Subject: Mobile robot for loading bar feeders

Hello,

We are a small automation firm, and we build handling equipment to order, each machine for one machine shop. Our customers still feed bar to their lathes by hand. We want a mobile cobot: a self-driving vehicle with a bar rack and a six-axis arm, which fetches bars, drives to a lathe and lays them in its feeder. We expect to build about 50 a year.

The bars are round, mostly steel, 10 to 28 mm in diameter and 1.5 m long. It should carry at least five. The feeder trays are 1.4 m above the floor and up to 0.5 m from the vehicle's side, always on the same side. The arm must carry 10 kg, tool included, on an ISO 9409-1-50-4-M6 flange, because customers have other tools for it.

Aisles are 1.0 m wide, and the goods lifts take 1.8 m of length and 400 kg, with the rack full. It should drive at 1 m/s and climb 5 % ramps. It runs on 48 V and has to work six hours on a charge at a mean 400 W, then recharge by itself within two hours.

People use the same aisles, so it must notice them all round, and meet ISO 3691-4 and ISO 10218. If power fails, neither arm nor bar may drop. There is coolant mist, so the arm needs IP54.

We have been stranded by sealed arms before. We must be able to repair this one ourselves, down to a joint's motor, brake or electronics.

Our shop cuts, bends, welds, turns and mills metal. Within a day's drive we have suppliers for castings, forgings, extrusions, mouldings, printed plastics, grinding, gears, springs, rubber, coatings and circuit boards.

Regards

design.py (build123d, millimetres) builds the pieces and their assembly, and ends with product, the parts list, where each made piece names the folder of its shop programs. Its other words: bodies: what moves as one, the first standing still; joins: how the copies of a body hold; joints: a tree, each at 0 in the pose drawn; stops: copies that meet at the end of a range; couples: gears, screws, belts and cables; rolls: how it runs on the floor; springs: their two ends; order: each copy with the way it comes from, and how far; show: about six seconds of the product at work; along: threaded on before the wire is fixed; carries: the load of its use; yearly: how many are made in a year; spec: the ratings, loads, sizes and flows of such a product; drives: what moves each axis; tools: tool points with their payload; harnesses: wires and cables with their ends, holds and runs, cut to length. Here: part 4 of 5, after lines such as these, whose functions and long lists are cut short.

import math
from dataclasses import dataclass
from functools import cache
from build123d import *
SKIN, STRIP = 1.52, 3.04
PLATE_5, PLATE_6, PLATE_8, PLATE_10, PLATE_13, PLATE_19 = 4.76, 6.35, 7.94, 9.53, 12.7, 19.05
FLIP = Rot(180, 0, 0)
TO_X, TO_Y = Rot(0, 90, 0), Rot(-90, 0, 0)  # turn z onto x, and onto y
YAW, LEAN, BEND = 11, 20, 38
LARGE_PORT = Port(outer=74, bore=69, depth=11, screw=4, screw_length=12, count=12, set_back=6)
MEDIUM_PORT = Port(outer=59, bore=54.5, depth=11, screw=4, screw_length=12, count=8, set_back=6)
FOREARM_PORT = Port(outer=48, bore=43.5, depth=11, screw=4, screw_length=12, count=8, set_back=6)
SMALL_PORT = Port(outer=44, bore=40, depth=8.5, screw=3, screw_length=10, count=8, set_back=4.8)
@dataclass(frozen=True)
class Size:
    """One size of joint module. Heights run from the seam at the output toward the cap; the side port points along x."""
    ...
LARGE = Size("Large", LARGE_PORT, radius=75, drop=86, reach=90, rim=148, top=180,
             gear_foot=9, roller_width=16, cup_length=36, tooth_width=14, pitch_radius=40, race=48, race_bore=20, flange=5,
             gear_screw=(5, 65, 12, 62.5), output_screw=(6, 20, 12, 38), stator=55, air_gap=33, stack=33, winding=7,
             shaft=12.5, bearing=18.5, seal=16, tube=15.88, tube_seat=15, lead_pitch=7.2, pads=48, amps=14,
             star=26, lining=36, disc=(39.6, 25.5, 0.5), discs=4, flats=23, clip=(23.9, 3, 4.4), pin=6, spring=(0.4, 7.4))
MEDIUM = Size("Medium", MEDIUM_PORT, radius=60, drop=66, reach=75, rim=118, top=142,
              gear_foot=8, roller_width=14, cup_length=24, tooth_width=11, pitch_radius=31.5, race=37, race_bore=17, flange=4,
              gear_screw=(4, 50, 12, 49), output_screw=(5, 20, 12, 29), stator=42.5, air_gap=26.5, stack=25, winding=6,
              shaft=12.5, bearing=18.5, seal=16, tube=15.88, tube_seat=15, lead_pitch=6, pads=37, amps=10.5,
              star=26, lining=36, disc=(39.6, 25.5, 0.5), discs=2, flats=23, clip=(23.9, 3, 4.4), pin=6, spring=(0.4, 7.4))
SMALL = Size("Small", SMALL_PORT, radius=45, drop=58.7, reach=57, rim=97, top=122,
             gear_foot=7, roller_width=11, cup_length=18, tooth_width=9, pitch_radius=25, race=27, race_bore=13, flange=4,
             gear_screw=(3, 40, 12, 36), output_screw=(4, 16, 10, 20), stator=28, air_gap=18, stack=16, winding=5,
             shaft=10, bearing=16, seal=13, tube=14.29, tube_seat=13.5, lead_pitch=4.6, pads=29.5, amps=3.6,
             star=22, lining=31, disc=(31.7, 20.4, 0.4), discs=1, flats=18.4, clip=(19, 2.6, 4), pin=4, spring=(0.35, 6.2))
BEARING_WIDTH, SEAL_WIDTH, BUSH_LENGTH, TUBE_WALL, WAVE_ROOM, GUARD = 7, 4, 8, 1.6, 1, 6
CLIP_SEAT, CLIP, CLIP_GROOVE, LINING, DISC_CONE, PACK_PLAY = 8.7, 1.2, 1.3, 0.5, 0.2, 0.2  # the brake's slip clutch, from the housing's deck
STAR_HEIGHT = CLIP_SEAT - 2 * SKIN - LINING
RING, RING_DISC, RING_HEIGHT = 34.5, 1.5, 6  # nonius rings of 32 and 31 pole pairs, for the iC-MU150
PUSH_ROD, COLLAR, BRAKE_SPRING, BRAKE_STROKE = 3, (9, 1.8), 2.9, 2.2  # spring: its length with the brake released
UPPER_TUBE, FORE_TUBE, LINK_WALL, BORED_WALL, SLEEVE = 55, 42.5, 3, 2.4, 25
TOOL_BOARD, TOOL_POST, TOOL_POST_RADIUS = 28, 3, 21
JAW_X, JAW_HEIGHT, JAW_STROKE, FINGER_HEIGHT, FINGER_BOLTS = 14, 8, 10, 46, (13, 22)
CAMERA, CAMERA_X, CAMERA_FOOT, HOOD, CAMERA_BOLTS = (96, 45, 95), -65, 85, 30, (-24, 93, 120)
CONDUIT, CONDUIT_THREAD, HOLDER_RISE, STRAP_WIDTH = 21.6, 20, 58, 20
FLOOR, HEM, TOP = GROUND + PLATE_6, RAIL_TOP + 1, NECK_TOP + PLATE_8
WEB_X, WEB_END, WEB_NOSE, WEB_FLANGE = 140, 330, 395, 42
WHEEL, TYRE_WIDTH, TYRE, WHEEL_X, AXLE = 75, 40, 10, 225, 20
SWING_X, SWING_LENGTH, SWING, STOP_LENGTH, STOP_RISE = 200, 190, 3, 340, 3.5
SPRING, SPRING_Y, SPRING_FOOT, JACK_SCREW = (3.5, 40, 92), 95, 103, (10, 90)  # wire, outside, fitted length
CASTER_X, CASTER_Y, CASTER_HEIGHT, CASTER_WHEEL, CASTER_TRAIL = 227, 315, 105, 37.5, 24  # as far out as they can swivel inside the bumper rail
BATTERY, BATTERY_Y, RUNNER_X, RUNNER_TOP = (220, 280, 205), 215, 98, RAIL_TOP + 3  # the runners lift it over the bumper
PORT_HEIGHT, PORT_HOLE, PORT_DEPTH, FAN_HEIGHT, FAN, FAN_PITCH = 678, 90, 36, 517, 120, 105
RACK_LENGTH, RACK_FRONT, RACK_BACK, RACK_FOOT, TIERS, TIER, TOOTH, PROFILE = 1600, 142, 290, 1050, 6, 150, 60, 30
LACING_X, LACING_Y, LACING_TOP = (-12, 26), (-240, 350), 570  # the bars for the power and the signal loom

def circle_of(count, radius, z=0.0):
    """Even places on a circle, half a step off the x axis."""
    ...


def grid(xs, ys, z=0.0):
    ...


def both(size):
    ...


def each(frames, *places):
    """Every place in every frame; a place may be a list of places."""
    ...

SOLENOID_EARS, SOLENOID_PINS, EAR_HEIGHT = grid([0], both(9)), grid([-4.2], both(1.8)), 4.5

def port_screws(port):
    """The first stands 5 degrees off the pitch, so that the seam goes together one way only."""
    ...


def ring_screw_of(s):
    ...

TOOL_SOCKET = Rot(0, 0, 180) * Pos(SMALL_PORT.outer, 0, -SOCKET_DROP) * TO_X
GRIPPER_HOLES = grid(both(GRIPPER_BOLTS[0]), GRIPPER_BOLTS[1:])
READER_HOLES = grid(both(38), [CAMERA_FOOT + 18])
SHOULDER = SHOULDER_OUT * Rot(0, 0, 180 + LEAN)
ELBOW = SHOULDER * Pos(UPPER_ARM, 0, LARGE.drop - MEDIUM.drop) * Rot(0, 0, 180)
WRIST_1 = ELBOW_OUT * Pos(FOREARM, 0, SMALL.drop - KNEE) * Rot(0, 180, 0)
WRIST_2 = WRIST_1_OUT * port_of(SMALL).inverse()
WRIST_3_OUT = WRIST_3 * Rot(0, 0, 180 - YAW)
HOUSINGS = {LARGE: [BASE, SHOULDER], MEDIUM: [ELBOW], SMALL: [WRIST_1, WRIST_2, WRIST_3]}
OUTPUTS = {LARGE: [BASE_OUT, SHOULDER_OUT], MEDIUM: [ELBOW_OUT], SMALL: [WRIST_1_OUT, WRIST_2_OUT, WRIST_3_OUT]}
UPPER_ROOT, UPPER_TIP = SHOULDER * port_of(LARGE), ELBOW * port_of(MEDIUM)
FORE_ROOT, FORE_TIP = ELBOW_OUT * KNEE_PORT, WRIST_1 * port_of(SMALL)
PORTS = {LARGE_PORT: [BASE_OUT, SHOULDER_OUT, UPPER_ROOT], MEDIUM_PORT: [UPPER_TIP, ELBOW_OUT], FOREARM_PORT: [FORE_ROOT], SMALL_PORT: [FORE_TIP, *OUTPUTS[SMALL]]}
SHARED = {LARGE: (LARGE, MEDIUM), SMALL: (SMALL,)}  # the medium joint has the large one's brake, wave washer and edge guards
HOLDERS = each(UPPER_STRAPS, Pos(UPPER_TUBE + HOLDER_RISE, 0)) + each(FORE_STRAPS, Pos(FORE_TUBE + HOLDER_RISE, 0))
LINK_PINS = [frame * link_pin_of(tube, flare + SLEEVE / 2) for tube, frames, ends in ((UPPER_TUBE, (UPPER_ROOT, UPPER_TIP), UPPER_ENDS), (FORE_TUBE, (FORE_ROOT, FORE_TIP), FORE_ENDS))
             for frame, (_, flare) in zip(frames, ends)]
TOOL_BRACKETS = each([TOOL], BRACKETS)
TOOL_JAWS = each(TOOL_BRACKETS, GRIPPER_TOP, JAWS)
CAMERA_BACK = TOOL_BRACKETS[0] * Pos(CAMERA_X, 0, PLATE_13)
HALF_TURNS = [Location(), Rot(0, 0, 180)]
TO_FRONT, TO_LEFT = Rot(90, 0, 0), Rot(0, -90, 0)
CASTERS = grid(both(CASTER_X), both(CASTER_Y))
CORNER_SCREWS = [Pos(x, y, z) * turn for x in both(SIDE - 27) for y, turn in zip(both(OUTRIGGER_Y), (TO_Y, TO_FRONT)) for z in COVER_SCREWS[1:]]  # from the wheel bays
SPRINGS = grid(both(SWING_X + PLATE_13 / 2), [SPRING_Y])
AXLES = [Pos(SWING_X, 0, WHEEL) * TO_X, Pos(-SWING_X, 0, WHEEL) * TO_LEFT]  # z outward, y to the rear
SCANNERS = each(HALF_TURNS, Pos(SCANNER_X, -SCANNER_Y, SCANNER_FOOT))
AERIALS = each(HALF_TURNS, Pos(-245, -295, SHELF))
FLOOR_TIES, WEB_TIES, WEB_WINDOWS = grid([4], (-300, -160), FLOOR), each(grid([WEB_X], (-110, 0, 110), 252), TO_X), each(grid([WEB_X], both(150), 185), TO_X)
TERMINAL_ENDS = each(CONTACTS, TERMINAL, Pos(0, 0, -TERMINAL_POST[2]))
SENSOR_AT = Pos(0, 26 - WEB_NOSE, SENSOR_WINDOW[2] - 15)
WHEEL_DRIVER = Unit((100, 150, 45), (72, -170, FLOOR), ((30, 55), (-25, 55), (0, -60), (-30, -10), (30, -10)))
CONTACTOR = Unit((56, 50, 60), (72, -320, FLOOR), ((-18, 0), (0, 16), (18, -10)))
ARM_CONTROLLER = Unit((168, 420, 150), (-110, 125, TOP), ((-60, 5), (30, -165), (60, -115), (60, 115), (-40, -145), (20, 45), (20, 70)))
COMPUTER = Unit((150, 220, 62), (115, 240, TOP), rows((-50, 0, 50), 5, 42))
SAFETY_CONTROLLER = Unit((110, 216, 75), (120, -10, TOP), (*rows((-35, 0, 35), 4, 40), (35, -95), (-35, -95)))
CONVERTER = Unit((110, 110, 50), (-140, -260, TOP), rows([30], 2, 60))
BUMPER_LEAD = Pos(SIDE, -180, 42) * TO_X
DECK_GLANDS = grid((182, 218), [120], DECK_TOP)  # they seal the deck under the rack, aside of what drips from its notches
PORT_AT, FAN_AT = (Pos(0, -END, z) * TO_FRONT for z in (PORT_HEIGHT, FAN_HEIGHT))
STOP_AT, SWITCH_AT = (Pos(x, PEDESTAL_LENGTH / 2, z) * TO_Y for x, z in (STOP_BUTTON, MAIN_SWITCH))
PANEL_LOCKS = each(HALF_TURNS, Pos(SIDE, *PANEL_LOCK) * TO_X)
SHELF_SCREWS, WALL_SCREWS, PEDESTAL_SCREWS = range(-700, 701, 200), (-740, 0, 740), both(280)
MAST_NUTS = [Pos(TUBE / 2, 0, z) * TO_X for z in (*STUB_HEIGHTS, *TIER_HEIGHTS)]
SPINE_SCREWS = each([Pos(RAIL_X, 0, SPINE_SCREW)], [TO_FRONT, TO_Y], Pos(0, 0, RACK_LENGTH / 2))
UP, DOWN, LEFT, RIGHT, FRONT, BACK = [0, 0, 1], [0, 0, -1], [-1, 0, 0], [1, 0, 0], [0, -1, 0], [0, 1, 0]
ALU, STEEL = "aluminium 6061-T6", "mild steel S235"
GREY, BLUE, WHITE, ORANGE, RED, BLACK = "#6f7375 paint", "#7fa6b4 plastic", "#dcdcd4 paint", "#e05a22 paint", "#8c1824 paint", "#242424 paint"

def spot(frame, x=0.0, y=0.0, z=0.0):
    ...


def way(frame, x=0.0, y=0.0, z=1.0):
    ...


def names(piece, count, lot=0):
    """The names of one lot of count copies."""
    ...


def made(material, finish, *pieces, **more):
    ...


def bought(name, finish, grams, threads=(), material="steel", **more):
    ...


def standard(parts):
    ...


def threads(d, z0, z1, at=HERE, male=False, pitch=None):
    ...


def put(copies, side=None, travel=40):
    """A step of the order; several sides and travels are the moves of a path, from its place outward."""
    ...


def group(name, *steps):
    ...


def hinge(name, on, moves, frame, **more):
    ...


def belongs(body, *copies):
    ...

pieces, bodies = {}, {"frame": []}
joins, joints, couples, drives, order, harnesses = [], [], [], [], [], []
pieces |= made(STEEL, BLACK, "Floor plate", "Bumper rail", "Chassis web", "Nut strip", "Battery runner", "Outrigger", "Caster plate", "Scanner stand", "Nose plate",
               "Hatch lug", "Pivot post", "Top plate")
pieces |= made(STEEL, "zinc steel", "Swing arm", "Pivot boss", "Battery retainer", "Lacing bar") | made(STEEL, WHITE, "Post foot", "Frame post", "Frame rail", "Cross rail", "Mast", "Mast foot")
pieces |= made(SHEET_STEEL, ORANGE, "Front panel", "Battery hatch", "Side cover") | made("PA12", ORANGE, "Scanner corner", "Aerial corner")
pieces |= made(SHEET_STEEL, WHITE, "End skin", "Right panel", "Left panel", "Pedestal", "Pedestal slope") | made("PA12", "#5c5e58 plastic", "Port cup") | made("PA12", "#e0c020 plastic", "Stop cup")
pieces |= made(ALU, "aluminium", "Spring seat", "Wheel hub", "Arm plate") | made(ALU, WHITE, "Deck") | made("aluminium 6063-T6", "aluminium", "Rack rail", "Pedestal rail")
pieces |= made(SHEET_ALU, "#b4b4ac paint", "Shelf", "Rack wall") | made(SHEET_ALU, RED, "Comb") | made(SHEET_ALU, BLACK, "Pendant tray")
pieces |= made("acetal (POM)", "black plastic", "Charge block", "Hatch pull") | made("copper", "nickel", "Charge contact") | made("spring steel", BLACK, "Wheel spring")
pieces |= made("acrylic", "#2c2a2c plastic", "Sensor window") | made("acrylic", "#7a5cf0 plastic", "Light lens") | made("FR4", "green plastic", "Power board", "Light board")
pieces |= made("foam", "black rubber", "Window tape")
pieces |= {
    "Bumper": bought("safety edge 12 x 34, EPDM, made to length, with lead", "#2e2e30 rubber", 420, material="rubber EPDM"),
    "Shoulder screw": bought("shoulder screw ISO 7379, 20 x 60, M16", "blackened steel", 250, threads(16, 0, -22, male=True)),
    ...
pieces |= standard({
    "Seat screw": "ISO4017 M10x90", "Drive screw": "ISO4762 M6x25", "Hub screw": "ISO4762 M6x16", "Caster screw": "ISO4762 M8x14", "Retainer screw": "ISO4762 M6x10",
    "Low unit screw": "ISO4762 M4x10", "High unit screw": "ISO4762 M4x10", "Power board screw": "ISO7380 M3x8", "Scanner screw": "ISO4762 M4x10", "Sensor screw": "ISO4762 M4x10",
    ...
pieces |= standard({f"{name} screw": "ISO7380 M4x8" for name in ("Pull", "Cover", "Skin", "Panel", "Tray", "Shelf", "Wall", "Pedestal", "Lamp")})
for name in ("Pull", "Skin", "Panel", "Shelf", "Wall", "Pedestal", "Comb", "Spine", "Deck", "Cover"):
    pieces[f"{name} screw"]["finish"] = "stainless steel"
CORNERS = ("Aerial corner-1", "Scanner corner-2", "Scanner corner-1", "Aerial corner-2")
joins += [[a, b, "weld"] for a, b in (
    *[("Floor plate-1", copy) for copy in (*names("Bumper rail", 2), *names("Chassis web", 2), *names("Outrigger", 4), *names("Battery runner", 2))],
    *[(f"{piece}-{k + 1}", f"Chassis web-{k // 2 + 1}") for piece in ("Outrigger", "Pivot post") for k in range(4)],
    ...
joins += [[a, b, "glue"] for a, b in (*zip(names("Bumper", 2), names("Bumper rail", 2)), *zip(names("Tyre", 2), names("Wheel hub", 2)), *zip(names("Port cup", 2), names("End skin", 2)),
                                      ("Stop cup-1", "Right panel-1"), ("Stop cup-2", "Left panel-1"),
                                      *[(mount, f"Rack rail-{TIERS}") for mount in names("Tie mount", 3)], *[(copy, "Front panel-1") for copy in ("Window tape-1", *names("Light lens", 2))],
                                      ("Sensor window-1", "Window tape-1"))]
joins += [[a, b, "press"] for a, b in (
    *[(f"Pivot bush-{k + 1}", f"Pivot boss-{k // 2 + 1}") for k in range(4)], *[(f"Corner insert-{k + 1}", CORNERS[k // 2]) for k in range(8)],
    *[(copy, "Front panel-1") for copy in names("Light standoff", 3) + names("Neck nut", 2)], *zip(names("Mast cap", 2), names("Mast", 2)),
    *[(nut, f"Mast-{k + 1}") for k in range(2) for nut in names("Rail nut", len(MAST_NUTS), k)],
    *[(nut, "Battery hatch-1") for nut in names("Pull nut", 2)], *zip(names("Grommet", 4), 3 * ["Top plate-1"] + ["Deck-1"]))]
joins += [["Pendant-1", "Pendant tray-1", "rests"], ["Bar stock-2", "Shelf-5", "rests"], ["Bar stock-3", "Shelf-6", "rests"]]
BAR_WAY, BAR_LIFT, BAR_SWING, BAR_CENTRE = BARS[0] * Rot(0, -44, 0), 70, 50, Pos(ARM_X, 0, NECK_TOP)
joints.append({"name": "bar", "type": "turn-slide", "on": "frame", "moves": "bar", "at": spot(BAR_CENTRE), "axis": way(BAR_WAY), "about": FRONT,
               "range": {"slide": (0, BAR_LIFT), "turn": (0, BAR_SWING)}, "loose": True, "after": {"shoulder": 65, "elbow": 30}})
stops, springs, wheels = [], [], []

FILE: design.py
for k, (side, axle, spring) in enumerate(zip(("right", "left"), AXLES, (2, 1)), 1):
    arm, wheel, across = f"{side} swing arm", f"{side} wheel", Pos(axle.position) * TO_X
    belongs(arm, f"Swing arm-{k}", f"Pivot boss-{k}", *names("Pivot bush", 2, k - 1), f"Wheel drive-{k}", *names("Drive screw", 4, k - 1))
    belongs(wheel, *[f"{piece}-{k}" for piece in ("Wheel shaft", "Wheel hub", "Tyre", "Hub washer", "Hub screw")])
    joints += [hinge(arm, "frame", arm, across * Pos(0, -SWING_LENGTH), range=both(SWING)), hinge(wheel, arm, wheel, across)]
    stops += [{"joint": arm, "at": end, "between": [f"Swing arm-{k}", f"Shoulder screw-{2 * k}"]} for end in both(SWING)]
    springs.append({"copy": f"Wheel spring-{spring}", "from": [arm, spot(SPRINGS[spring - 1], z=SPRING_FOOT)], "to": ["frame", spot(SPRINGS[spring - 1], z=SPRING_FOOT + SPRING[2])]})
    drives.append({"joint": wheel, "by": [f"Wheel drive-{k}", f"Wheel shaft-{k}"], "rated": 24, "peak": 60, "speed": 900, "brake": True})
    wheels.append([wheel, f"Tyre-{k}"])
    out, inward = way(axle), way(axle, z=-1)
    order += [group(f"{side} hub", put(f"Wheel hub-{k}"), put(f"Tyre-{k}", out)),
              group(f"{side} drive", put(f"Swing arm-{k}"), put(f"Pivot boss-{k}", inward), put(f"Pivot bush-{2 * k - 1}", inward), put(f"Pivot bush-{2 * k}", out),
                    put([f"Wheel drive-{k}", f"Wheel shaft-{k}"], inward, 70), put(names("Drive screw", 4, k - 1), out),
                    put(f"@{side} hub", out), put(f"Hub washer-{k}", out), put(f"Hub screw-{k}", out))]
for k, place in enumerate(CASTERS, 1):
    belongs(f"caster fork {k}", f"Caster fork-{k}")
    belongs(f"caster wheel {k}", f"Caster wheel-{k}")
    joints += [hinge(f"caster swivel {k}", "frame", f"caster fork {k}", place * Pos(0, 0, CASTER_HEIGHT - 14)),
               hinge(f"caster wheel {k}", f"caster fork {k}", f"caster wheel {k}", place * Pos(0, CASTER_TRAIL, CASTER_WHEEL) * TO_X)]
    wheels.append([f"caster wheel {k}", f"Caster wheel-{k}"])
for k, turn in enumerate(HALF_TURNS, 1):
    belongs(f"fan {k}", f"Fan rotor-{k}")
    joints.append(hinge(f"fan {k}", "frame", f"fan {k}", turn * FAN_AT * Pos(0, 0, -20)))
    out, inward = way(turn * FAN_AT), way(turn * FAN_AT, z=-1)
    order.append(group(f"skin {k}", put(f"End skin-{k}"), put(f"Port cup-{k}", inward), put(f"Port camera-{k}", inward), put(names("Port screw", 2, k - 1), out, 60),
                       put([f"Fan-{k}", f"Fan rotor-{k}"], inward), put(f"Fan grille-{k}", out), put(names("Fan screw", 4, k - 1), out),
                       put(names("Fan nut", 4, k - 1), inward)))
for k, at in enumerate(PANEL_LOCKS, 1):
    belongs(f"lock {k}", f"Lock knob-{k}", f"Lock cam-{k}", f"Cam screw-{k}")
    joints.append(hinge(f"lock {k}", "frame", f"lock {k}", at, range=(0, 90), holds_by=[f"Panel lock-{k}", f"Lock knob-{k}"]))
for k, corner in enumerate(CORNERS):
    aerial = [put(f"Aerial-{corner[-1]}", UP), put(f"Aerial nut-{corner[-1]}", DOWN, 200)] if "Aerial" in corner else []
    order.append(group(f"corner {k + 1}", put(corner), put(names("Corner insert", 2, k), way(CORNER_SCREWS[2 * k])), *aerial))


def close_corner(k):
    side = LEFT if k < 3 else RIGHT
    return [put(f"@corner {k}", side, 150), put(names("Corner screw", 2, k - 1), (way(CORNER_SCREWS[2 * k - 1]), side), (48, 60))]


order += [
    group("charge block", put("Charge block-1"), put(names("Charge contact", 2), FRONT), put(names("Contact screw", 4), BACK), put(names("Terminal post", 2), BACK),
          put(names("Terminal screw", 2), BACK)),
    group("nose", put("Nose plate-1"), put("@charge block", FRONT), put(names("Block screw", 2), BACK), put("Depth camera-1", UP), put(names("Sensor screw", 2), DOWN, 20)),
    group("front panel", put("Front panel-1"), put(names("Neck nut", 2), DOWN, 10), put(names("Light standoff", 3), FRONT), put("Window tape-1", FRONT),
          put(["Sensor window-1", *names("Light lens", 2)], FRONT), put("Light board-1", BACK), put(names("Light screw", 3), BACK)),
    *[group(f"web {k}", put(f"Chassis web-{k}"), put(f"Nut strip-{k}", DOWN, 260)) for k in (1, 2)],
    group("hatch", put("Battery hatch-1"), put(names("Pull nut", 2), FRONT), put("Hatch pull-1", BACK), put(names("Pull screw", 2), BACK)),
    group("top", put("Top plate-1"), put(names("Grommet", 3), UP)),
    group("load frame", put("Frame rail-1"), put(names("Cross rail", 3), UP), put("Frame rail-2", RIGHT), put(names("Frame post", 4), DOWN), put(names("Post foot", 4), DOWN)),
    *[group(f"mast {k}", put(f"Mast foot-{k}"), put(f"Mast-{k}", UP), put(names("Rail nut", len(MAST_NUTS), k - 1), RIGHT), put(f"Mast cap-{k}", UP)) for k in (1, 2)],
    *[group(f"comb {k}", put(f"Comb-{k}"), put(f"Spine screw-{k}", way(at)), put(f"Spine nut-{k}", way(at, z=-1))) for k, at in enumerate(SPINE_SCREWS, 1)],
    group("pedestal", put("Pedestal-1"), put("Pedestal slope-1", LEFT), put(["Stop button-1", "Main switch-1"], BACK, 50), put(names("Button nut", 2), (FRONT, UP), (50, 200))),
    group("right panel", put("Right panel-1"), put("Stop cup-1", LEFT), put("Stop button-2", RIGHT, 70), put("Button nut-3", LEFT),
          put(["Panel lock-1", "Lock knob-1"], RIGHT, 60), put("Lock nut-1", LEFT, 60)),
    group("left panel", put("Left panel-1"), put("Stop cup-2", RIGHT), put("Stop button-3", LEFT, 70), put("Button nut-4", RIGHT), put("Pendant gland-1", LEFT), put("Gland nut-1", RIGHT),
          put(["Panel lock-2", "Lock knob-2"], LEFT, 60), put("Lock nut-2", RIGHT, 60)),
    # The chassis is welded
    put("Floor plate-1"), put(names("Battery runner", 2), UP), put("@web 1", UP), put("@web 2", UP),
    put(names("Pivot post", 2), RIGHT), put(names("Pivot post", 2, 1), LEFT), put(names("Outrigger", 4), UP, 300),
    put(names("Hatch lug", 2) + names("Hatch lug", 2, 2), BACK), put(names("Hatch lug", 2, 1) + names("Hatch lug", 2, 3), FRONT),
    put("Bumper rail-1", FRONT), put("Bumper rail-2", BACK), put(names("Caster plate", 4), UP, 200), put(names("Scanner stand", 2), UP, 200),
    # Running gear
    *[put([f"Caster top-{k}", f"Caster fork-{k}", f"Caster wheel-{k}"], DOWN, 120) for k in range(1, 5)], put(names("Caster screw", 16), DOWN, 120),
    put("Battery retainer-2", UP, 300), put(names("Retainer screw", 2, 1), UP, 300),
    put("@right drive", (UP, BACK, RIGHT), (62, 20, 300)), put(names("Shoulder screw", 2), RIGHT, 140),
    put("@left drive", (UP, BACK, LEFT), (62, 20, 300)), put(names("Shoulder screw", 2, 1), LEFT, 140), put(names("Wheel spring", 2), UP, 200), put(names("Spring seat", 2), UP, 120),
    # Supply and sensors. The power parts come in at the front and the battery from behind, as they do when they are changed
    put("Wheel driver-1", (UP, FRONT), (32, 360)), put("Contactor-1", (UP, FRONT), (32, 160)), put(names("Low unit screw", 6), (UP, FRONT), (70, 360)),
    *[put(copies, (UP, FRONT), (40, 340)) for copies in (names("Power standoff", 6), "Power board-1", names("Power board screw", 6))],
    put("@nose", FRONT, 80), put(names("Nose screw", 2), FRONT),
    put("Battery-1", BACK, 400), put("Battery retainer-1", (UP, BACK), (35, 100)), put(names("Retainer screw", 2), (UP, BACK), (45, 100)), put(names("Retainer screw", 2, 2), BACK, 100),
    put(names("Laser scanner", 2), UP, 150), put(names("Scanner screw", 4), UP, 150), put("Bumper-1", FRONT), put("Bumper-2", BACK),
    # The top goes on over the wired bay, and its two screws load the wheel springs
    put("@top", UP, 80), put(names("Top screw", 8), UP), put(names("Seat screw", 2), UP, 100), *close_corner(1), *close_corner(4),
    # Cabinet
    put(["Arm controller-1", "Computer-1", "Safety controller-1", "Converter-1"], UP), put(names("High unit screw", 16), UP),
    put(names("Lacing bar", 2), UP, 200), put(names("Lacing screw", 4), UP, 300), put("@load frame", UP, 300),
    put(names("Post screw", 4), (UP, RIGHT), (30, 60)), put(names("Post screw", 4, 1), (UP, LEFT), (30, 60)),
    put("Arm plate-1", UP), put(names("Plate screw", 10), DOWN, 60), put("Deck-1", UP), put(names("Deck screw", 7), UP), put(["Grommet-4", "Deck fitting-1", *names("Deck gland", 2)], UP),
    # Rack
    put("@mast 1", UP), put("@mast 2", UP), put(names("Mast screw", 8), UP), put(names("Pedestal rail", 2), RIGHT), put(names("Rail screw", 2) + names("Rail screw", 2, 4), RIGHT),
    put("@pedestal", UP, 1150), put(names("Pedestal screw", 4), RIGHT), put(names("Rack rail", TIERS), RIGHT), put(names("Rail screw", 8)[2:] + names("Rail screw", 8, 1)[2:], RIGHT),
    put(names("Shelf", TIERS), LEFT, 60), put(names("Shelf screw", len(SHELF_SCREWS) * TIERS), (LEFT, UP, LEFT), (20, 40, 600)), put("Rack wall-1", RIGHT), put(names("Wall screw", 3 * TIERS), RIGHT),
    put("@comb 1", FRONT), put(names("Comb screw", TIERS), FRONT), put("@comb 2", BACK), put(names("Comb screw", TIERS, 1), BACK),
    put(["Lamp base-1", "Lamp dome-1"], UP), put(names("Lamp screw", 2), UP), put(names("Tie mount", 3), UP),
]
closing = [
    put("Pendant tray-1", UP), put(names("Tray screw", 4), UP), put(["Pendant-1", "Pendant screen-1", "Pendant stop-1"], UP, 16),
    put("@front panel", FRONT, 120), put(names("Neck screw", 2), (UP, FRONT), (20, 500)),
    put("@hatch", BACK, 120), put(names("Hatch lock", 2), BACK), *close_corner(2), *close_corner(3),
    put("@left panel", LEFT, 80), put(names("Panel screw", 6, 1), LEFT), put("@right panel", RIGHT, 80), put(names("Panel screw", 6), RIGHT),
    *[put(f"{piece}-{k}", moves, (15, 260)) for k, moves in ((1, (LEFT, FRONT)), (2, (RIGHT, BACK))) for piece in ("Lock cam", "Cam screw")],
    put("@skin 1", FRONT, 200), put("@skin 2", BACK, 200), put(names("Skin screw", 3) + names("Skin screw", 3, 3), RIGHT), put(names("Skin screw", 3, 1) + names("Skin screw", 3, 2), LEFT),
    put("Side cover-1", RIGHT), put(names("Cover screw", 4), RIGHT), put("Side cover-2", LEFT), put(names("Cover screw", 4, 1), LEFT), put(names("Bar stock", 3), (way(BAR_WAY), FRONT), (100, 1600)),
]

# ---------------------------------------------------------------- The arm's pieces, joints and order
RATIO = 100
# gear size, bearing, motor's rated and peak N m, joint's rated and peak N m, degrees a second
RATINGS = {LARGE: (32, 6805, 3.45, 5.5, 272, 330, 120), MEDIUM: (25, 6805, 1.7, 2.8, 134, 150, 180), SMALL: (20, 6804, 0.4, 1.0, 32, 56, 180)}
# stator, rotor, wave generator, circular spline, flexspline, outer and inner ring of the crossed roller bearing
GRAMS = {LARGE: (1200, 440, 260, 950, 90, 750, 600), MEDIUM: (600, 230, 130, 430, 55, 430, 310), SMALL: (170, 60, 65, 200, 30, 190, 130)}

for s in HOUSINGS:
    gear_size, bearing, rated, peak = RATINGS[s][:4]
    stator, rotor, generator, spline, cup, outer, inner = GRAMS[s]
    gear = f"strain wave reducer size {gear_size}, {RATIO}:1, with crossed roller bearing"
    motor = f"frameless servo motor {2 * s.stator:g} x {s.stack}, 48 V, {rated} N m, {peak} N m peak"
    pieces |= made("aluminium A356", GREY, f"{s.name} housing") | made("PA12", BLUE, f"{s.name} cap")
    pieces |= made(ALU, "aluminium", f"{s.name} output flange", f"{s.name} bearing flange", f"{s.name} cable tube")
    pieces |= made("alloy steel 42CrMo4", "steel", f"{s.name} motor shaft", f"{s.name} brake spacer") | made("PTFE", "white plastic", f"{s.name} slide ring")
    pieces |= made("foam", "black rubber", f"{s.name} cap gasket") | made("FR4", "green plastic", f"{s.name} drive board")
    pieces |= {
        f"{s.name} stator": bought(motor, "copper", stator),
        f"{s.name} rotor": bought(motor, "blackened steel", rotor),
        f"{s.name} wave generator": bought(gear, "steel", generator),
        f"{s.name} circular spline": bought(gear, "blackened steel", spline),
        f"{s.name} flexspline": bought(gear, "steel", cup),
        f"{s.name} cross roller outer": bought(gear, "steel", outer),
        f"{s.name} cross roller inner": bought(gear, "steel", inner, threads(s.output_screw[0], s.gear_foot, s.roller_top - 1, circle_of(*s.output_screw[2:]))),
        f"{s.name} shaft seal": bought(f"shaft seal {2 * s.shaft:g} x {2 * s.seal} x {SEAL_WIDTH} NBR", "black rubber", 3, material="rubber NBR"),
        f"{s.name} tail bush": bought(f"steel-backed PTFE plain bush {s.tube} x {2 * s.shaft_bore:g} x {BUSH_LENGTH}", "zinc steel", 3),
        f"{s.name} motor encoder ring": bought(f"absolute nonius magnet ring {RING}, hub bore {2 * s.shaft:g}", "blackened steel", 9),
        f"{s.name} output encoder ring": bought(f"absolute nonius magnet ring {RING}, hub bore {s.tube_seat}", "blackened steel", 15, threads(3, 0, -4.2, [ring_screw_of(s)])),
    }
    pieces |= standard({f"{s.name} bearing inner": f"BEARING {bearing}", f"{s.name} bearing outer": f"BEARING {bearing}",
                        f"{s.name} gear screw": "ISO4762 M{}x{}".format(*s.gear_screw), f"{s.name} output screw": "ISO4762 M{}x{}".format(*s.output_screw)})
for s in SHARED:
    pieces |= made("acetal (POM)", "white plastic", f"{s.name} edge guard")
    pieces[f"{s.name} wave washer"] = bought(f"wave washer for a seat of {2 * s.bearing:g}", "blackened steel", 0.6, material="spring steel", flexible=True)
    pieces |= made("stainless spring steel 301", "stainless steel", f"{s.name} thrust washer")
for s, newtons, (disc, lining, clip) in ((LARGE, 110, (2.8, 0.5, 1.9)), (SMALL, 81, (1.4, 0.4, 1.3))):
    pieces |= {
        f"{s.name} disc spring": bought("disc spring {} x {} x {}, series K, {} N".format(*s.disc, newtons), "blackened steel", disc, material="spring steel", flexible=True),
        f"{s.name} friction washer": bought(f"dry friction washer {2 * s.shaft + PACK_PLAY:g} x {s.lining} x {LINING}, friction 0.3", "#5a4632 plastic", lining, material="phenolic laminate"),
        f"{s.name} brake circlip": bought(f"circlip DIN 471 {2 * s.shaft:g} x {CLIP}", "blackened steel", clip, material="spring steel", flexible=True),
    }

PORT_NAMES = {LARGE_PORT: "Large", MEDIUM_PORT: "Medium", FOREARM_PORT: "Forearm", SMALL_PORT: "Small"}
for port, name in PORT_NAMES.items():
    pieces[f"{name} seam screw"] = {"bought": f"ISO10642 M{port.screw}x{port.screw_length}"}
    pieces[f"{name} band"] = bought("sealing band {} x {} x {} EPDM".format(*port.band, port.depth), "black rubber", 10, material="rubber EPDM")

GRIPPER_UNIT = "servo motor parallel gripper with rack and pinion and holding brake, 24 V 20 W, 40 mm stroke, 140 N"
CAMERA_UNIT = "smart camera with light, PoE 48 V 10 W"
pieces |= made(ALU, "aluminium", "Foot", "Upper arm root", "Upper arm tip", "Forearm root", "Forearm tip", "Tool flange", "Tool beam", "Tool pilot", "Gripper bracket", "Finger", "Reader plate")
pieces |= made("aluminium 6063-T6", "aluminium", "Upper arm tube", "Forearm tube") | made("aluminium A356", GREY, "Elbow piece") | made("rubber NBR", "black rubber", "Finger pad")
pieces |= made("stainless spring steel 301", "stainless steel", "Large brake star", "Small brake star") | made("alloy steel 42CrMo4", "steel", "Large brake pin", "Small brake pin")
pieces |= made("spring steel", "steel", "Large brake spring", "Small brake spring") | made("FR4", "green plastic", "Tool board") | made("PA12", "black plastic", "Conduit holder")
pieces |= {
    "Board standoff": pieces["Power standoff"],
    "Cap standoff": pieces["Power standoff"],
    "Cap screw": bought("sealing screw M3 x 8, button head with a seal under it", "blackened steel", 0.6, threads(3, 0, -8, male=True)),
    "Ring screw": bought("set screw M3 x 5 with dog point", "blackened steel", 0.2, threads(3, 0, -4, male=True)),
    "Brake solenoid": bought(f"push solenoid 12 V 2 W, 72 ohm, {BRAKE_STROKE} mm stroke, 3 N on a 48 V pulse, with two tapped ears and solder pins", "zinc steel", 13,
                             threads(3, 0, EAR_HEIGHT, SOLENOID_EARS)),
    "Tool socket": bought("M8 panel socket, 8 pins, with leads", "nickel", 5, threads(8, 0, -6, male=True, pitch=1), "brass"),  # four pins are wired
    "Gripper": bought(GRIPPER_UNIT, "aluminium", 420, threads(4, 0, -9, GRIPPER_HOLES), "aluminium"),
    "Gripper jaw": bought(GRIPPER_UNIT, "steel", 35, threads(4, JAW_HEIGHT, 1, grid(FINGER_BOLTS, [0]))),
    "Tool camera": bought(CAMERA_UNIT, "#77787a paint", 380, threads(4, CAMERA[1], CAMERA[1] - 8, READER_HOLES), "aluminium"),
    "Camera hood": bought(CAMERA_UNIT, "black plastic", 70, material="PC"),
    "Tag reader": bought("RFID read head M18, 24 V 1 W, with lead", "black plastic", 25, threads(18, 0, -12, male=True, pitch=1), "PBT"),
    "Conduit fitting": bought("conduit fitting M20", "black plastic", 15, threads(CONDUIT_THREAD, 0, -9, male=True, pitch=1.5), "PA6"),
}
for name, tube in (("Upper arm strap", UPPER_TUBE), ("Forearm strap", FORE_TUBE)):
    stud = threads(8, tube + HOLDER_RISE - 36, tube + HOLDER_RISE - 24, [TO_X], male=True)
    pieces[name] = bought(f"band clamp {2 * tube:g} x {STRAP_WIDTH} with M8 stud", "stainless steel", 70, stud, "stainless steel 304")
pieces |= standard({"Tool board screw": "ISO7380 M3x10", "Tool pin": "ISO2338 6x16", "Tool screw": "ISO4762 M6x20", "Bracket screw": "ISO4762 M5x20",
                    "Gripper screw": "ISO10642 M4x20", "Finger screw": "ISO4762 M4x12", "Camera screw": "ISO4762 M4x50", "Reader screw": "ISO10642 M4x10",
                    "Holder insert": "INSERT M8x12", "Foot pin": "ISO2338 8x28", "Foot screw": "ISO4762 M8x35", "Solenoid screw": "ISO7380 M3x6",
                    "Output pin": "ISO2338 4x10", "Bracket pin": "ISO2338 4x12", "Link pin": "ISO2338 4x6"})
pieces["Tool board spacer"] = bought(f"spacer 3.2 x 6 x {TOOL_POST}", "white plastic", 0.1, material="PA6")


@dataclass(frozen=True)
class Module:
    """One of the six joints: its number in the arm, its number among those of its size, and the bodies of its housing and output."""
    name: str
    number: int
    size: Size
    lot: int
    housing: str
    output: str
    range: tuple

    frame = property(lambda m: HOUSINGS[m.size][m.lot])

    def shared(self, piece, count=1):
        """Pieces that the medium joint has from the large one."""
        return names(f"Small {piece}", count, self.lot) if self.size is SMALL else names(f"Large {piece}", count, self.number)

    def brake(self, piece):
        return self.shared(f"brake {piece}")[0]

    def disc_springs(self):
        small = self.size is SMALL
        count = sum(m.size.discs for m in MODULES[:self.number + 1] if (m.size is SMALL) == small)
        return names("Small disc spring" if small else "Large disc spring", count)[-self.size.discs:]

    def one(self, piece):
        return self.all(piece, 1)[0]

    def all(self, piece, count):
        """Pieces that start with a capital are common to all sizes."""
        return names(piece, count, self.number) if piece[0].isupper() else names(f"{self.size.name} {piece}", count, self.lot)


# The ranges are the limits in the controller's safety settings. Each module can turn 360 degrees either way, and the elbow folds until the links meet;
# on this vehicle the tool's conduit ends the travel sooner
ELBOW_FOLD = 160

MODULES = [Module("base", 0, LARGE, 0, "shoulder link", "frame", (-150, 60)),
           Module("shoulder", 1, LARGE, 1, "upper arm", "shoulder link", (-45, 95)),
           Module("elbow", 2, MEDIUM, 0, "upper arm", "forearm", (BEND - ELBOW_FOLD, BEND + ELBOW_FOLD)),
           Module("wrist 1", 3, SMALL, 0, "forearm", "wrist link 1", (-160, 75)),
           Module("wrist 2", 4, SMALL, 1, "wrist link 1", "wrist link 2", (-120, 60)),
           Module("wrist 3", 5, SMALL, 2, "wrist link 2", "tool", (-45, 135))]


def build_module(m):
    """Lists a module's bodies, joins, joints and drive, and the steps that build it on the bench."""
    s, one, rotor, star = m.size, m.one, f"{m.name} rotor", f"{m.name} star"
    inner, outer, guards = m.all("bearing inner", 2), m.all("bearing outer", 2), m.shared("edge guard", 2)
    washers, linings = m.shared("thrust washer", 2), m.shared("friction washer", 2)
    clutch = [one("brake spacer"), *m.disc_springs(), washers[0], linings[0], m.brake("star"), linings[1], washers[1], m.brake("circlip")]
    gear_bolts, output_bolts = m.all("gear screw", s.gear_screw[2]), m.all("output screw", s.output_screw[2])
    # The brake pin slides through the solenoid's stroke, and is listed with the housing, released
    belongs(m.housing, *map(one, ("housing", "stator", "bearing flange", "shaft seal", "circular spline", "cross roller outer", "drive board", "cap gasket", "cap", "Brake solenoid")),
            m.brake("spring"), m.brake("pin"), *m.shared("wave washer"), *outer, *gear_bolts,
            *m.all("Solenoid screw", 2), *m.all("Board standoff", 3), *m.all("Cap standoff", 3), *m.all("Cap screw", 3))
    belongs(m.output, *map(one, ("flexspline", "cross roller inner", "output flange", "cable tube", "slide ring", "output encoder ring", "Ring screw", "Output pin")), *guards, *output_bolts)
    belongs(rotor, *map(one, ("motor shaft", "rotor", "wave generator", "tail bush", "motor encoder ring")), *inner, *[copy for copy in clutch if copy != m.brake("star")])
    belongs(star, m.brake("star"))
    joins.extend([one(a), one(b), how] for a, b, how in (
        ("stator", "housing", "glue"), ("rotor", "motor shaft", "glue"), ("wave generator", "motor shaft", "press"), ("shaft seal", "bearing flange", "press"),
        ("tail bush", "motor shaft", "press"), ("motor encoder ring", "motor shaft", "glue"), ("cable tube", "output flange", "glue"),
        ("Output pin", "cross roller inner", "glue")))  # the pin slides in with retaining compound, so that no press force passes the rollers
    # Both outer rings slide in: the rear one is bonded and locates the shaft, the front one floats. The shaft's tail is backed while the wave generator is pressed on
    joins.extend([[outer[1], one("housing"), "glue"],
                  *[[ring, one("motor shaft"), "press"] for ring in inner], *[[guard, one("cable tube"), "press"] for guard in guards]])
    on, moves = (m.output, m.housing) if s is LARGE else (m.housing, m.output)
    joints.extend([hinge(m.name, on, moves, m.frame * Pos(0, 0, s.gear_foot), range=m.range), hinge(rotor, m.housing, rotor, m.frame * Pos(0, 0, s.iron)),
                   hinge(f"{m.name} slip", rotor, star, m.frame * Pos(0, 0, s.deck + STAR_HEIGHT), holds_by=[linings[0], m.brake("star")])])
    couples.append({"follows": rotor, "drive": m.name, "ratio": RATIO if s is LARGE else -RATIO, "between": [one("wave generator"), one("flexspline")], "unit": True})
    rated, peak, speed = RATINGS[s][4:]
    drives.append({"joint": m.name, "by": [one("stator"), one("rotor")], "rated": rated, "peak": peak, "speed": speed, "brake": True})
    below, above, far = way(m.frame, z=-1), way(m.frame), s.top
    order.extend([
        group(f"{m.name} shaft", put(one("motor shaft")), put(one("rotor"), above, far), put([inner[1], outer[1]], above), put([inner[0], outer[0]], below)),
        group(f"{m.name} bearing flange", put(one("bearing flange")), put(one("shaft seal"), below), put(m.shared("wave washer"), above)),
        group(f"{m.name} output", put(one("output flange")), put(one("cable tube"), above), put(guards[0], below), put(guards[1], above)),
        group(f"{m.name} board", put(one("drive board")), put(one("Brake solenoid"), above), put(m.all("Solenoid screw", 2), below)),
        group(m.name, put(one("housing")), put(one("stator"), below, far), put(f"@{m.name} shaft", below, far), put(f"@{m.name} bearing flange", below, far),
              put([*map(one, ("circular spline", "cross roller outer", "cross roller inner", "flexspline", "wave generator"))], below, far), put(gear_bolts, below, far),
              put(one("tail bush"), above, far), put(one("Output pin"), below, far), put(f"@{m.name} output", below, far), put(output_bolts, below), put(one("slide ring"), below),
              *[put(copy, above, far) for copy in (m.brake("spring"), m.brake("pin"), *clutch)], put(one("motor encoder ring"), above, far),
              put(m.all("Board standoff", 3), above, far), put(f"@{m.name} board", above, far), put(m.all("Cap standoff", 3), above, far),
              put(one("output encoder ring"), above, far), put(one("Ring screw"), (way(OUTPUTS[s][m.lot] * TO_X), above), (5.5, far)))])


def close_seam(port, lot, body, socket):
    """The ring of screws of one port, and the band that is stretched over them."""
    screws, band = names(f"{PORT_NAMES[port]} seam screw", port.count, lot), f"{PORT_NAMES[port]} band-{lot + 1}"
    belongs(body, *screws, band)
    joins.append([band, socket, "press"])  # stretched on by hand
    return [*[put(screw, way(PORTS[port][lot] * place), 15) for screw, place in zip(screws, port_screws(port))], {"put": [band], "in_place": "opened"}]


for module in MODULES:
    build_module(module)

belongs("upper arm", "Upper arm root-1", "Upper arm tube-1", "Upper arm tip-1", *names("Upper arm strap", 2), *names("Conduit holder", 2), *names("Holder insert", 2), *names("Link pin", 2))
belongs("forearm", "Elbow piece-1", "Forearm root-1", "Forearm tube-1", "Forearm tip-1", *names("Forearm strap", 2), *names("Conduit holder", 2, 1), *names("Holder insert", 2, 1),
        *names("Link pin", 2, 1))
belongs("tool", "Tool flange-1", "Tool socket-1", "Tool board-1", *names("Tool board spacer", 2), *names("Tool board screw", 2), "Tool beam-1", "Tool pin-1",
        *names("Tool screw", 4), *names("Gripper bracket", 2), *names("Bracket screw", 4), *names("Gripper", 2), *names("Gripper screw", 8), "Tool camera-1",
        "Camera hood-1", *names("Camera screw", 2), "Reader plate-1", *names("Reader screw", 2), "Tag reader-1", "Conduit fitting-1", "Tool pilot-1", *names("Bracket pin", 4))
for link in ("Upper arm", "Forearm"):
    joins += [[f"{link} {end}-1", f"{link} tube-1", "glue"] for end in ("root", "tip")] + [[strap, f"{link} tube-1", "clamp"] for strap in names(f"{link} strap", 2)]
joins += [[a, b, "press"] for a, b in (("Tool pin-1", "Tool beam-1"), ("Tool pilot-1", "Tool beam-1"), *[(pin, "Arm plate-1") for pin in names("Foot pin", 2)],
                                       *[(f"Bracket pin-{k + 1}", f"Gripper bracket-{k // 2 + 1}") for k in range(4)],
                                       *zip(names("Link pin", 4), 2 * ["Upper arm tube-1"] + 2 * ["Forearm tube-1"]))]
joins += [[insert, holder, "press"] for insert, holder in zip(names("Holder insert", 4), names("Conduit holder", 4))]  # knurled, and melted in

# Each gripper's pinion, which ties its two jaws together, is inside the bought unit
JAW_NAMES = ("front grip", "front counter jaw", "rear grip", "rear counter jaw")
for k, (name, frame) in enumerate(zip(JAW_NAMES, TOOL_JAWS)):
    belongs(name, f"Gripper jaw-{k + 1}", f"Finger-{k + 1}", *names("Finger pad", 2, k), *names("Finger screw", 2, k))
    joins += [[pad, f"Finger-{k + 1}", "glue"] for pad in names("Finger pad", 2, k)]
    order.append(group(f"finger {k + 1}", put(f"Finger-{k + 1}"), put(names("Finger pad", 2, k), way(frame, -1, 0, 0))))
    joints.append({"name": name, "type": "slide", "on": "tool", "moves": name, "at": spot(frame), "axis": way(frame, 1, 0, 0), "range": both(JAW_STROKE)})
    if k % 2:
        couples.append({"follows": name, "drive": JAW_NAMES[k - 1], "ratio": 1, "between": [f"Gripper jaw-{k + 1}", f"Gripper jaw-{k}"], "unit": True})
    else:
        drives.append({"joint": name, "by": [f"Gripper-{k // 2 + 1}", f"Gripper jaw-{k + 1}"], "rated": 140, "peak": 140, "speed": 50, "brake": True})

order += [
    group("upper tube", put("Upper arm tube-1"), put("Upper arm strap-1", way(UPPER_TIP), 100), put("Upper arm strap-2", way(UPPER_ROOT), 100),
          put("Upper arm root-1", way(UPPER_TIP)), put("Upper arm tip-1", way(UPPER_ROOT)), put(names("Link pin", 2), way(LINK_PINS[0]))),
    group("fore tube", put("Forearm tube-1"), put(names("Forearm strap", 2), way(FORE_TIP), 200),
          put("Forearm root-1", way(FORE_TIP)), put("Forearm tip-1", way(FORE_ROOT)), put(names("Link pin", 2, 1), way(LINK_PINS[2]))),
    group("flange", put("Tool flange-1"), put("Tool socket-1", way(WRIST_3_OUT * TOOL_SOCKET)), put(names("Tool board spacer", 2), DOWN),
          put("Tool board-1", DOWN), put(names("Tool board screw", 2), DOWN)),
    *[group(f"bracket {k}", put(f"Gripper bracket-{k}"), put(names("Bracket pin", 2, k - 1), DOWN)) for k in (1, 2)],
    group("tool", put("Tool beam-1"), put("Tool pilot-1", DOWN), put("Tool pin-1", DOWN), put("@bracket 1", UP), put("@bracket 2", UP), put(names("Bracket screw", 4), DOWN), put("Conduit fitting-1", DOWN),
          put(["Gripper-2", *names("Gripper jaw", 2, 1)], UP, 100), put(names("Gripper screw", 4, 1), way(TOOL_BRACKETS[1])),
          put(["Gripper-1", *names("Gripper jaw", 2)], UP, 100), put(names("Gripper screw", 4), way(CAMERA_BACK)),
          put(["Tool camera-1", "Camera hood-1"], way(CAMERA_BACK)), put(names("Camera screw", 2), way(CAMERA_BACK), 60),
          put("Reader plate-1", way(CAMERA_BACK)), put(names("Reader screw", 2), way(CAMERA_BACK)), put("Tag reader-1", way(CAMERA_BACK)),
          *[put(f"@finger {k}", UP, 100) for k in range(1, 5)], put(names("Finger screw", 8), UP, 100)),
    put(names("Foot pin", 2), UP), put("Foot-1", UP), put(names("Foot screw", 4), UP),
    put("@base", UP), *close_seam(LARGE_PORT, 0, "frame", "Foot-1"),
    put("@shoulder", way(SHOULDER)), *close_seam(LARGE_PORT, 1, "shoulder link", "Large housing-1"),
    put("@upper tube", way(UPPER_ROOT)), *close_seam(LARGE_PORT, 2, "upper arm", "Large housing-2"),
    put("@elbow", way(UPPER_ROOT)), *close_seam(MEDIUM_PORT, 0, "upper arm", "Medium housing-1"),
    put("Elbow piece-1", way(ELBOW, z=-1)), *close_seam(MEDIUM_PORT, 1, "forearm", "Elbow piece-1"),
    put("@fore tube", way(FORE_ROOT)), *close_seam(FOREARM_PORT, 0, "forearm", "Elbow piece-1"),
    put("@wrist 1", way(FORE_ROOT)), *close_seam(SMALL_PORT, 0, "forearm", "Small housing-1"),
    put("@wrist 2", way(WRIST_1, z=-1)), *close_seam(SMALL_PORT, 1, "wrist link 1", "Small housing-2"),
    put("@wrist 3", way(WRIST_2, z=-1)), *close_seam(SMALL_PORT, 2, "wrist link 2", "Small housing-3"),
    put("@flange", UP), *close_seam(SMALL_PORT, 3, "tool", "Tool flange-1"),
    *[put(copies, way(m.frame), 60) for m in MODULES for copies in (m.one("cap gasket"), m.one("cap"), m.all("Cap screw", 3))],
    put("@tool", UP), put(names("Tool screw", 4), UP),
    *[group(f"holder {k}", put(f"Conduit holder-{k}"), put(f"Holder insert-{k}", way(frame, -1, 0, 0))) for k, frame in enumerate(HOLDERS, 1)],
    *[put(f"@holder {k}", way(frame, 1, 0, 0)) for k, frame in enumerate(HOLDERS, 1)],
]
order += closing

# 48 V, 35 A: battery, charged at 30 A through the front contacts, to the power board. Its fuses feed the wheel driver (20 A, through the contactor),
#   the arm controller (20 A) and the converter (7.5 A). The main switch closes the battery's wake input, and so switches its output.
# 24 V, 10 A: converter to the power board. Its fuses feed the computer (5 A), and the safety controller and the fans (2 A).
# 48 V arm bus, 10 A by its breaker and 25 A for 2 s: arm controller to the six drive boards and the tool board in a chain, on two AWG20 wires a pole
#   all the way. A wrist takes 3.2 A at its rating and 5.4 A at its peak; the tool board has a 1 A fuse. Each drive board runs its motor and two encoders,
#   and its brake solenoid from the bus: 0.67 A for 50 ms to pull in, then pulsed down to 9 V.
# Wheel motors, with their brakes and encoders: one hybrid cable each from the wheel driver.
# Safety controller: inputs for scanners, bumpers, three stop buttons, and the pendant's stop by way of the arm controller;
#   outputs for contactor, wheel torque-off, arm stop, lamp and lights.
# Computer: cameras, tag reader, aerials. Arm controller: grippers, and the pendant with its stop button.
CUTTING_LIST = {
    "Battery lead": [250], "Charge lead": [135, 160, 141, 285], "Contactor lead": [300], "Driver lead": [140], "Right motor cable": [243], "Left motor cable": [256],
    "Power loom": [145, 145, 140, 145, 150, 165, 178, 55, 195, 101, 106, 106, 121, 270, 215, 280, 215, 285, 300, 205],
    "Signal loom": [165, 225, 285, 115, 245, 225, 325, 115, 235, 215, 180, 270, 190, 245, 245, 165, 175, 295, 190, 190, 81, 101, 86, 220, 285, 240, 305, 325, 270, 305, 295, 335, 305, 270, 315],
    "Arm stop link": [265], "Arm network link": [265], "Safety network link": [185], "Front camera cable": [225, 332, 320], "Rear camera cable": [445],
    "Switch cable": [255, 675], "Rear stop cable": [325, 435], "Lamp cable": [104, 161, 161, 1640], "Right stop cable": [400], "Left stop cable": [330, 98, 305],
    "Pendant cable": [655, 355], "Base bus": [580], "Shoulder bus": [360],
    "Upper arm bus": [180, 390, 205], "Forearm bus": [885], "Wrist 1 bus": [262], "Wrist 2 bus": [262], "Tool bus": [230], "Tool socket lead": [33],
    "Base motor leads": [75], "Shoulder motor leads": [75], "Elbow motor leads": [65], "Wrist 1 motor leads": [62], "Wrist 2 motor leads": [62],
    "Wrist 3 motor leads": [62], "Tool conduit": [300, 285, 350, 315, 165, 130, 1080, 282, 760, 116, 780, 238, 233, 334, 335],
}
COLOURS = ("brown", "white", "blue", "black", "grey", "pink", "violet", "orange")
TWO_CHANNELS, SUPPLY_AND_BUS = "TEST_1 STOP_1 TEST_2 STOP_2", "+24V BUS_A GND BUS_B"


def plug(copy, by, frame, **more):
    return {"on": copy, "by": by, "at": spot(frame), "out": way(frame), "row": way(frame, 1, 0, 0), "keyed": "numbered sleeves", **more}


def header(board, number, **more):
    return {"board": board, "ref": f"J{number}", "keyed": "numbered sleeves", **more}


def sockets_of(copy, unit):
    return lambda k, by, **more: plug(copy, by, unit.socket(k), **more)


def tie(copy, at, along):
    return {"tie": copy, "at": list(at), "along": along}


def breakout(at, along):
    return {"at": list(at), "along": along}


def pair(net, a, b, gauge, amps):
    size = gauge if isinstance(gauge, str) else f"AWG{gauge}"
    return [[net, f"{a}.2", f"{b}.2", f"{size} red silicone", amps], ["GND", f"{a}.1", f"{b}.1", f"{size} black silicone", amps]]


def cable(kind, d, a, b, nets="", amps=0.1):
    cores = [[net, str(pin), str(pin), colour, amps] for pin, (net, colour) in enumerate(zip(nets.split(), COLOURS), 1) if net != "-"]
    return {"kind": kind, "d": d, "from": a, "to": b, **({"cores": cores} if cores else {"amps": amps})}


def covered(cover, *via):
    return {"via": via, "cover": cover}


def harness(name, after, ends, runs, holds=(), wires=(), cables=()):
    """Runs name their ends, holds and points; the free lengths between them come from the cutting list."""
    lengths, laid = iter(CUTTING_LIST.get(name, ())), []
    for run in runs:
        run = run if isinstance(run, dict) else {"via": run}
        via = [word for stop in run["via"][:-1] for word in ([stop, next(lengths, 0)] if isinstance(stop, str) else [list(stop)])]
        laid.append({**run, "via": [*via, run["via"][-1]]})
    harnesses.append({"name": name, "after": after, "ends": ends, "holds": dict(holds), "runs": laid, "wires": list(wires), "cables": list(cables)})


def link(name, after, a, b, points, kind, d, nets="", amps=0.1):
    harness(name, after, {"a": a, "b": b}, [["a", *points, "b"]], cables=[cable(kind, d, "a", "b", nets, amps)])


driver, contactor, converter = sockets_of("Wheel driver-1", WHEEL_DRIVER), sockets_of("Contactor-1", CONTACTOR), sockets_of("Converter-1", CONVERTER)
controller, computer, safety = sockets_of("Arm controller-1", ARM_CONTROLLER), sockets_of("Computer-1", COMPUTER), sockets_of("Safety controller-1", SAFETY_CONTROLLER)
BATTERY_SOCKETS = each(grid((-52, 4, 60), [BATTERY_Y - BATTERY[1] / 2 - 4], FLOOR + 170), TO_FRONT)
WAKE_SOCKET = Pos(28, 0, 30) * BATTERY_SOCKETS[1]

harness("Battery lead", "Battery-1", {"pack": plug("Battery-1", "SB50", BATTERY_SOCKETS[0]), "board": header("Power board-1", 1)},
        [covered("sleeve", "pack", (-54, -8, 196), (-66, -56, 168), (-88, -68, 110), (-98, -64, 68), "board") | {"dressed": True}], wires=pair("+48V", "pack", "board", "8 mm2", 35))
harness("Charge lead", "Battery-1",
        {"pack": plug("Battery-1", "XT90", BATTERY_SOCKETS[1]),
         **{pole: plug(f"Terminal screw-{k}", "ring M5", back * TO_LEFT, row=BACK) for k, (pole, back) in enumerate(zip(("minus", "plus"), TERMINAL_ENDS), 1)}},
        [["minus", (8, -380, 75), (4, -340, 42), "front"], ["plus", (4, -380, 100), (4, -345, 48), "front"],
         covered("sleeve", "front", "rear", (4, -112, 55), (4, -85, 140), (4, -30, 194), "pack")],
        {name: tie("Floor plate-1", spot(at, z=5), BACK) for name, at in zip(("front", "rear"), FLOOR_TIES)},
        [["CHARGE", "plus.1", "pack.2", "8 mm2 red silicone", 30], ["GND", "minus.1", "pack.1", "8 mm2 black silicone", 30]])
harness("Contactor lead", "Battery-1", {"board": header("Power board-1", 2), "in": contactor(0, "screw", pitch=9)},
        [covered("sleeve", "board", (-35, -160, 125), (0, -230, 135), (40, -305, 145), "in")], wires=pair("WHEELS", "board", "in", 12, 19))
harness("Driver lead", "Battery-1", {"out": contactor(1, "screw", pitch=9), "driver": driver(2, "XT60")},
        [["out", (72, -295, 125), (72, -266, 140), (72, -238, 122), "driver"]], wires=pair("WHEELS", "out", "driver", 12, 19))
for k, (side, points) in enumerate((("Right", ((82, -15, 175), (92, -58, 205), (100, -100, 180))), ("Left", ((-15, -12, 160), (20, -62, 205), (42, -102, 180))))):
    lead = plug(f"Wheel drive-{k + 1}", "lead", Pos((80, -22)[k], 0, WHEEL + (30, 29)[k]))
    link(f"{side} motor cable", "Battery-1", lead, driver(k, "M17"), points, "hybrid servo cable", 7, amps=12)

POWER_X, SIGNAL_X = LACING_X
harness("Power loom", "Lacing screw-1",
        {**{f"J{k}": header("Power board-1", k) for k in range(3, 9)}, "arm": controller(1, "XT60"), "in": converter(0, "pluggable 5.08 2"), "out": converter(1, "pluggable 5.08 2"),
         "computer": computer(3, "pluggable 3.81 2"), "safety": safety(3, "pluggable 3.81 2"),
         **{f"fan {k}": plug(f"Fan-{k}", "JST XH 2", turn * FAN_AT * Pos(x, -40, -SKIN - 25) * FLIP) for k, turn, x in zip((1, 2), HALF_TURNS, both(54))}},
        [*[[f"J{k}", "below"] for k in range(3, 9)], covered("braid", "below", (-28, -197, 288), "foot", "leg", (POWER_X, -212, 542), "t1", "t2", "t5", "t3", "t4"),
         ["leg", (-35, -225, 480), (-85, -260, 470), (-108, -288, 410), "in"], ["leg", (-35, -225, 462), (-80, -226, 455), (-108, -230, 405), "out"],
         ["leg", (-30, -232, 490), (-50, -280, 530), (-54, -335, 490), "fan 1"], ["t1", (-40, -85, 552), (-76, -45, 510), "arm"],
         ["t2", (5, 0, 535), (60, 42, 490), (84, 50, 430), "safety"], ["t3", (0, 210, 540), (45, 270, 490), (64, 282, 420), "computer"],
         ["t4", (-40, 300, 545), (-54, 305, 490), (-54, 350, 477), "fan 2"]],
        {"below": breakout((-34, -202, 200), UP), **{name: tie("Lacing bar-1", (POWER_X, LACING_Y[0] + 5.5, z), UP) for name, z in (("foot", 365), ("leg", 420))},
         **{f"t{k}": tie("Lacing bar-1", (POWER_X, y, LACING_TOP - drop), BACK) for k, (y, drop) in enumerate(((-160, 5), (-60, 3.5), (150, 3), (270, 1.6), (45, 3)), 1)}},
        [*pair("ARM", "J3", "arm", 12, 11), *pair("CONVERTER", "J4", "in", 18, 5), *pair("+24V", "out", "J5", 16, 7), *pair("COMPUTER", "J6", "computer", 18, 3),
         *pair("CONTROLS", "J7", "safety", 20, 1), *pair("CONTROLS", "J8", "fan 1", 26, 0.13), *pair("CONTROLS", "J8", "fan 2", 26, 0.13)])

SCANNER_NETS = "+24V GND OSSD_1 OSSD_2 TX_PLUS TX_MINUS RX_PLUS RX_MINUS"
WEB_FACE = WEB_X + PLATE_5
harness("Signal loom", "Lacing screw-1",
        {**{f"scanner {k}": plug(f"Laser scanner-{k}", "M12 8", at * Pos(0, 39, 27) * TO_Y) for k, at in enumerate(SCANNERS, 1)},
         **{f"bumper {k}": plug(f"Bumper-{k}", "lead", turn * BUMPER_LEAD * FLIP) for k, turn in enumerate(HALF_TURNS, 1)},
         **{f"aerial {k}": plug(f"Aerial-{k}", "lead", at * Pos(0, 0, -11) * FLIP) for k, at in enumerate(AERIALS, 1)},
         "camera": plug("Depth camera-1", "USB-C", SENSOR_AT * Pos(30, 12, 14.5) * TO_Y), "lights": header("Light board-1", 1), "coil": contactor(2, "JST XH 2"),
         "torque off": driver(3, "pluggable 3.81 4"), "wheel bus": driver(4, "RJ45"), "pack": plug("Battery-1", "M12 5", BATTERY_SOCKETS[2]),
         "s0": safety(0, "M12 8"), "s4": safety(4, "M12 8"), **{f"s{k}": safety(k, "pluggable 3.81 2") for k in (1, 5, 6, 9)}, "s7": safety(7, "pluggable 3.81 4"),
         "c0": computer(0, "SMA"), "c1": computer(1, "SMA"), "c5": computer(5, "USB-A"), "c6": computer(6, "RJ45"), "c7": computer(7, "pluggable 3.81 5")},
        [["scanner 1", (220, -215, 176), (203, -175, 176), "right"], ["bumper 1", (272, -176, 52), (262, -162, 110), (218, -160, 165), "right"],
         ["aerial 2", (241, 290, 172), (222, 266, 156), (200, 238, 170), (160, 165, 238), "r1", "r2", (180, -60, 230), (215, -115, 188), (205, -152, 178), "right"],
         ["scanner 2", (-212, 232, 180), (-168, 170, 232), "l1"], ["bumper 2", (-270, 183, 52), (-238, 200, 130), (-175, 178, 220), "l1"],
         covered("braid", "l1", "l2", (-180, -55, 230), (-218, -100, 190), (-205, -135, 178), "left"),
         ["aerial 1", (-243, -290, 172), (-230, -266, 156), (-218, -238, 158), (-210, -160, 173), "left"],
         covered("braid", "right", (110, -165, 176), (55, -188, 198), "below"), covered("braid", "left", (-60, -145, 178), (20, -175, 188), "below"),
         ["camera", (32, -270, 178), (40, -212, 198), "below"], ["lights", (-10, -320, 225), (15, -250, 190), (36, -208, 202), "below"],
         ["coil", (88, -318, 150), (68, -255, 172), (48, -208, 200), "below"], ["torque off", "below"], ["wheel bus", (92, -184, 140), (52, -194, 185), "below"],
         ["pack", (62, -40, 180), (70, -130, 165), (50, -180, 195), "below"],
         covered("braid", "below", (42, -197, 288), "leg", (SIGNAL_X, -210, 540), "t1", "t2", "t3", "t4"),
         *[[hold, spot(unit.socket(int(end[1:])), -dx, -35, high), spot(unit.socket(int(end[1:])), 0, -2, 85), end] for hold, unit, dx, high, ends in (
             ("t1", SAFETY_CONTROLLER, 25, 165, ("s0", "s1")), ("t1", SAFETY_CONTROLLER, 42, 168, ("s4", "s5", "s9")), ("t2", SAFETY_CONTROLLER, 42, 168, ("s6", "s7")),
             ("t3", COMPUTER, 16, 180, ("c0", "c1")), ("t3", COMPUTER, 40, 180, ("c5",)), ("t4", COMPUTER, 40, 180, ("c6", "c7"))) for end in ends]],
        {"right": breakout((165, -160, 175), LEFT), "left": breakout((-165, -142, 175), RIGHT), "below": breakout((42, -195, 245), UP),
         **{f"{side}{k}": tie(web, (x, y, 252), FRONT) for side, web, x in (("r", "Chassis web-1", WEB_FACE + 1.5), ("l", "Chassis web-2", -WEB_FACE - 4.5))
            for k, y in ((1, 110), (2, 0))},
         "leg": tie("Lacing bar-2", (SIGNAL_X, LACING_Y[0] + 10, 420), UP),
         **{f"t{k}": tie("Lacing bar-2", (SIGNAL_X, y, LACING_TOP - drop), BACK) for k, (y, drop) in enumerate(((-160, 10), (-80, 8), (20, 6), (105, 5.5)), 1)}},
        cables=[cable("8x0.14 screened cable", 5.4, "scanner 1", "s0", SCANNER_NETS, 0.2), cable("8x0.14 screened cable", 5.4, "scanner 2", "s4", SCANNER_NETS, 0.2),
                cable("2x0.25 cable", 4.2, "bumper 1", "s1", "EDGE_A EDGE_B"), cable("2x0.25 cable", 4.2, "bumper 2", "s5", "EDGE_A EDGE_B"),
                cable("2x0.25 cable", 4.2, "coil", "s6", "GND COIL", 0.2), cable("2x0.25 cable", 4.2, "lights", "s9", "GND +24V"),
                cable("4x0.25 screened cable", 5.3, "torque off", "s7", "STO_1 RETURN_1 STO_2 RETURN_2"), cable("3x0.25 screened cable", 5, "pack", "c7", "- - GND CAN_H CAN_L"),
                cable("coax", 2.8, "aerial 1", "c0"), cable("coax", 2.8, "aerial 2", "c1"), cable("USB cable", 4, "camera", "c5", amps=0.6), cable("Cat6", 5, "wheel bus", "c6")])

link("Arm stop link", "Lacing screw-1", safety(2, "pluggable 3.81 8"), controller(2, "pluggable 3.81 8"), [(75, 10, 455), (15, 14, 505), (-38, 12, 495)],
     "8x0.14 cable", 5.2, f"{TWO_CHANNELS} TEST_3 PENDANT_1 TEST_4 PENDANT_2")
link("Arm network link", "Lacing screw-1", computer(2, "RJ45"), controller(3, "RJ45"), [(58, 238, 465), (8, 234, 520), (-38, 238, 505)], "Cat6", 5)
link("Safety network link", "Lacing screw-1", safety(11, "RJ45"), computer(10, "RJ45"), [(156, 62, 428), (160, 103, 445), (164, 145, 420)], "Cat6", 5)

CAMERA_SOCKETS = [turn * PORT_AT * Pos(x, 0, -PORT_DEPTH - 29) * FLIP for turn, x in zip(HALF_TURNS, (18, -18))]
harness("Front camera cable", "Lacing screw-1", {"camera": plug("Port camera-1", "USB-C", CAMERA_SOCKETS[0]), "computer": computer(8, "USB-A")},
        [["camera", (30, -290, 675), (60, -250, 630), (32, -230, 588), "t1", "t2", (70, 230, 560), (112, 280, 470), "computer"]],
        {f"t{k}": tie("Lacing bar-2", (SIGNAL_X, y, LACING_TOP + PLATE_6 + 2), BACK) for k, y in ((1, -190), (2, 140))}, cables=[cable("USB cable", 4, "camera", "computer", amps=0.4)])
link("Rear camera cable", "Lacing screw-1", plug("Port camera-2", "USB-C", CAMERA_SOCKETS[1]), computer(14, "USB-A"), [(45, 285, 672), (150, 270, 610), (180, 315, 490)], "USB cable", 4, amps=0.4)

PEDESTAL_LEADS = [plug(copy, "lead", at * Pos(0, 0, -40) * FLIP) for copy, at in (("Main switch-1", SWITCH_AT), ("Stop button-1", STOP_AT))]
IN_DECK = [{"gland": {"by": f"Deck gland-{k}", "at": spot(at, z=12), "along": DOWN}} for k, at in enumerate(DECK_GLANDS, 1)]
harness("Switch cable", "Pedestal screw-1", {"switch": PEDESTAL_LEADS[0], "pack": plug("Battery-1", "M8 3", WAKE_SOCKET, fitted_in_place=True)},
        [["switch", (186, 185, 878), (182, 126, 838), "gland", (182, 118, 650), (160, 104, 550), (70, 100, 480), (32, 60, 380), (30, 5, 300), (32, 8, 245), "pack"]],
        IN_DECK[0], cables=[cable("2x0.5 cable", 4.8, "switch", "pack", "WAKE - GND")])
harness("Rear stop cable", "Pedestal screw-1", {"stop": PEDESTAL_LEADS[1], "safety": safety(10, "pluggable 3.81 4", fitted_in_place=True)},
        [["stop", (198, 195, 954), (214, 128, 885), "gland", (212, 108, 650), (175, 45, 520), "safety"]],
        IN_DECK[1], cables=[cable("4x0.25 cable", 4.8, "stop", "safety", TWO_CHANNELS)])
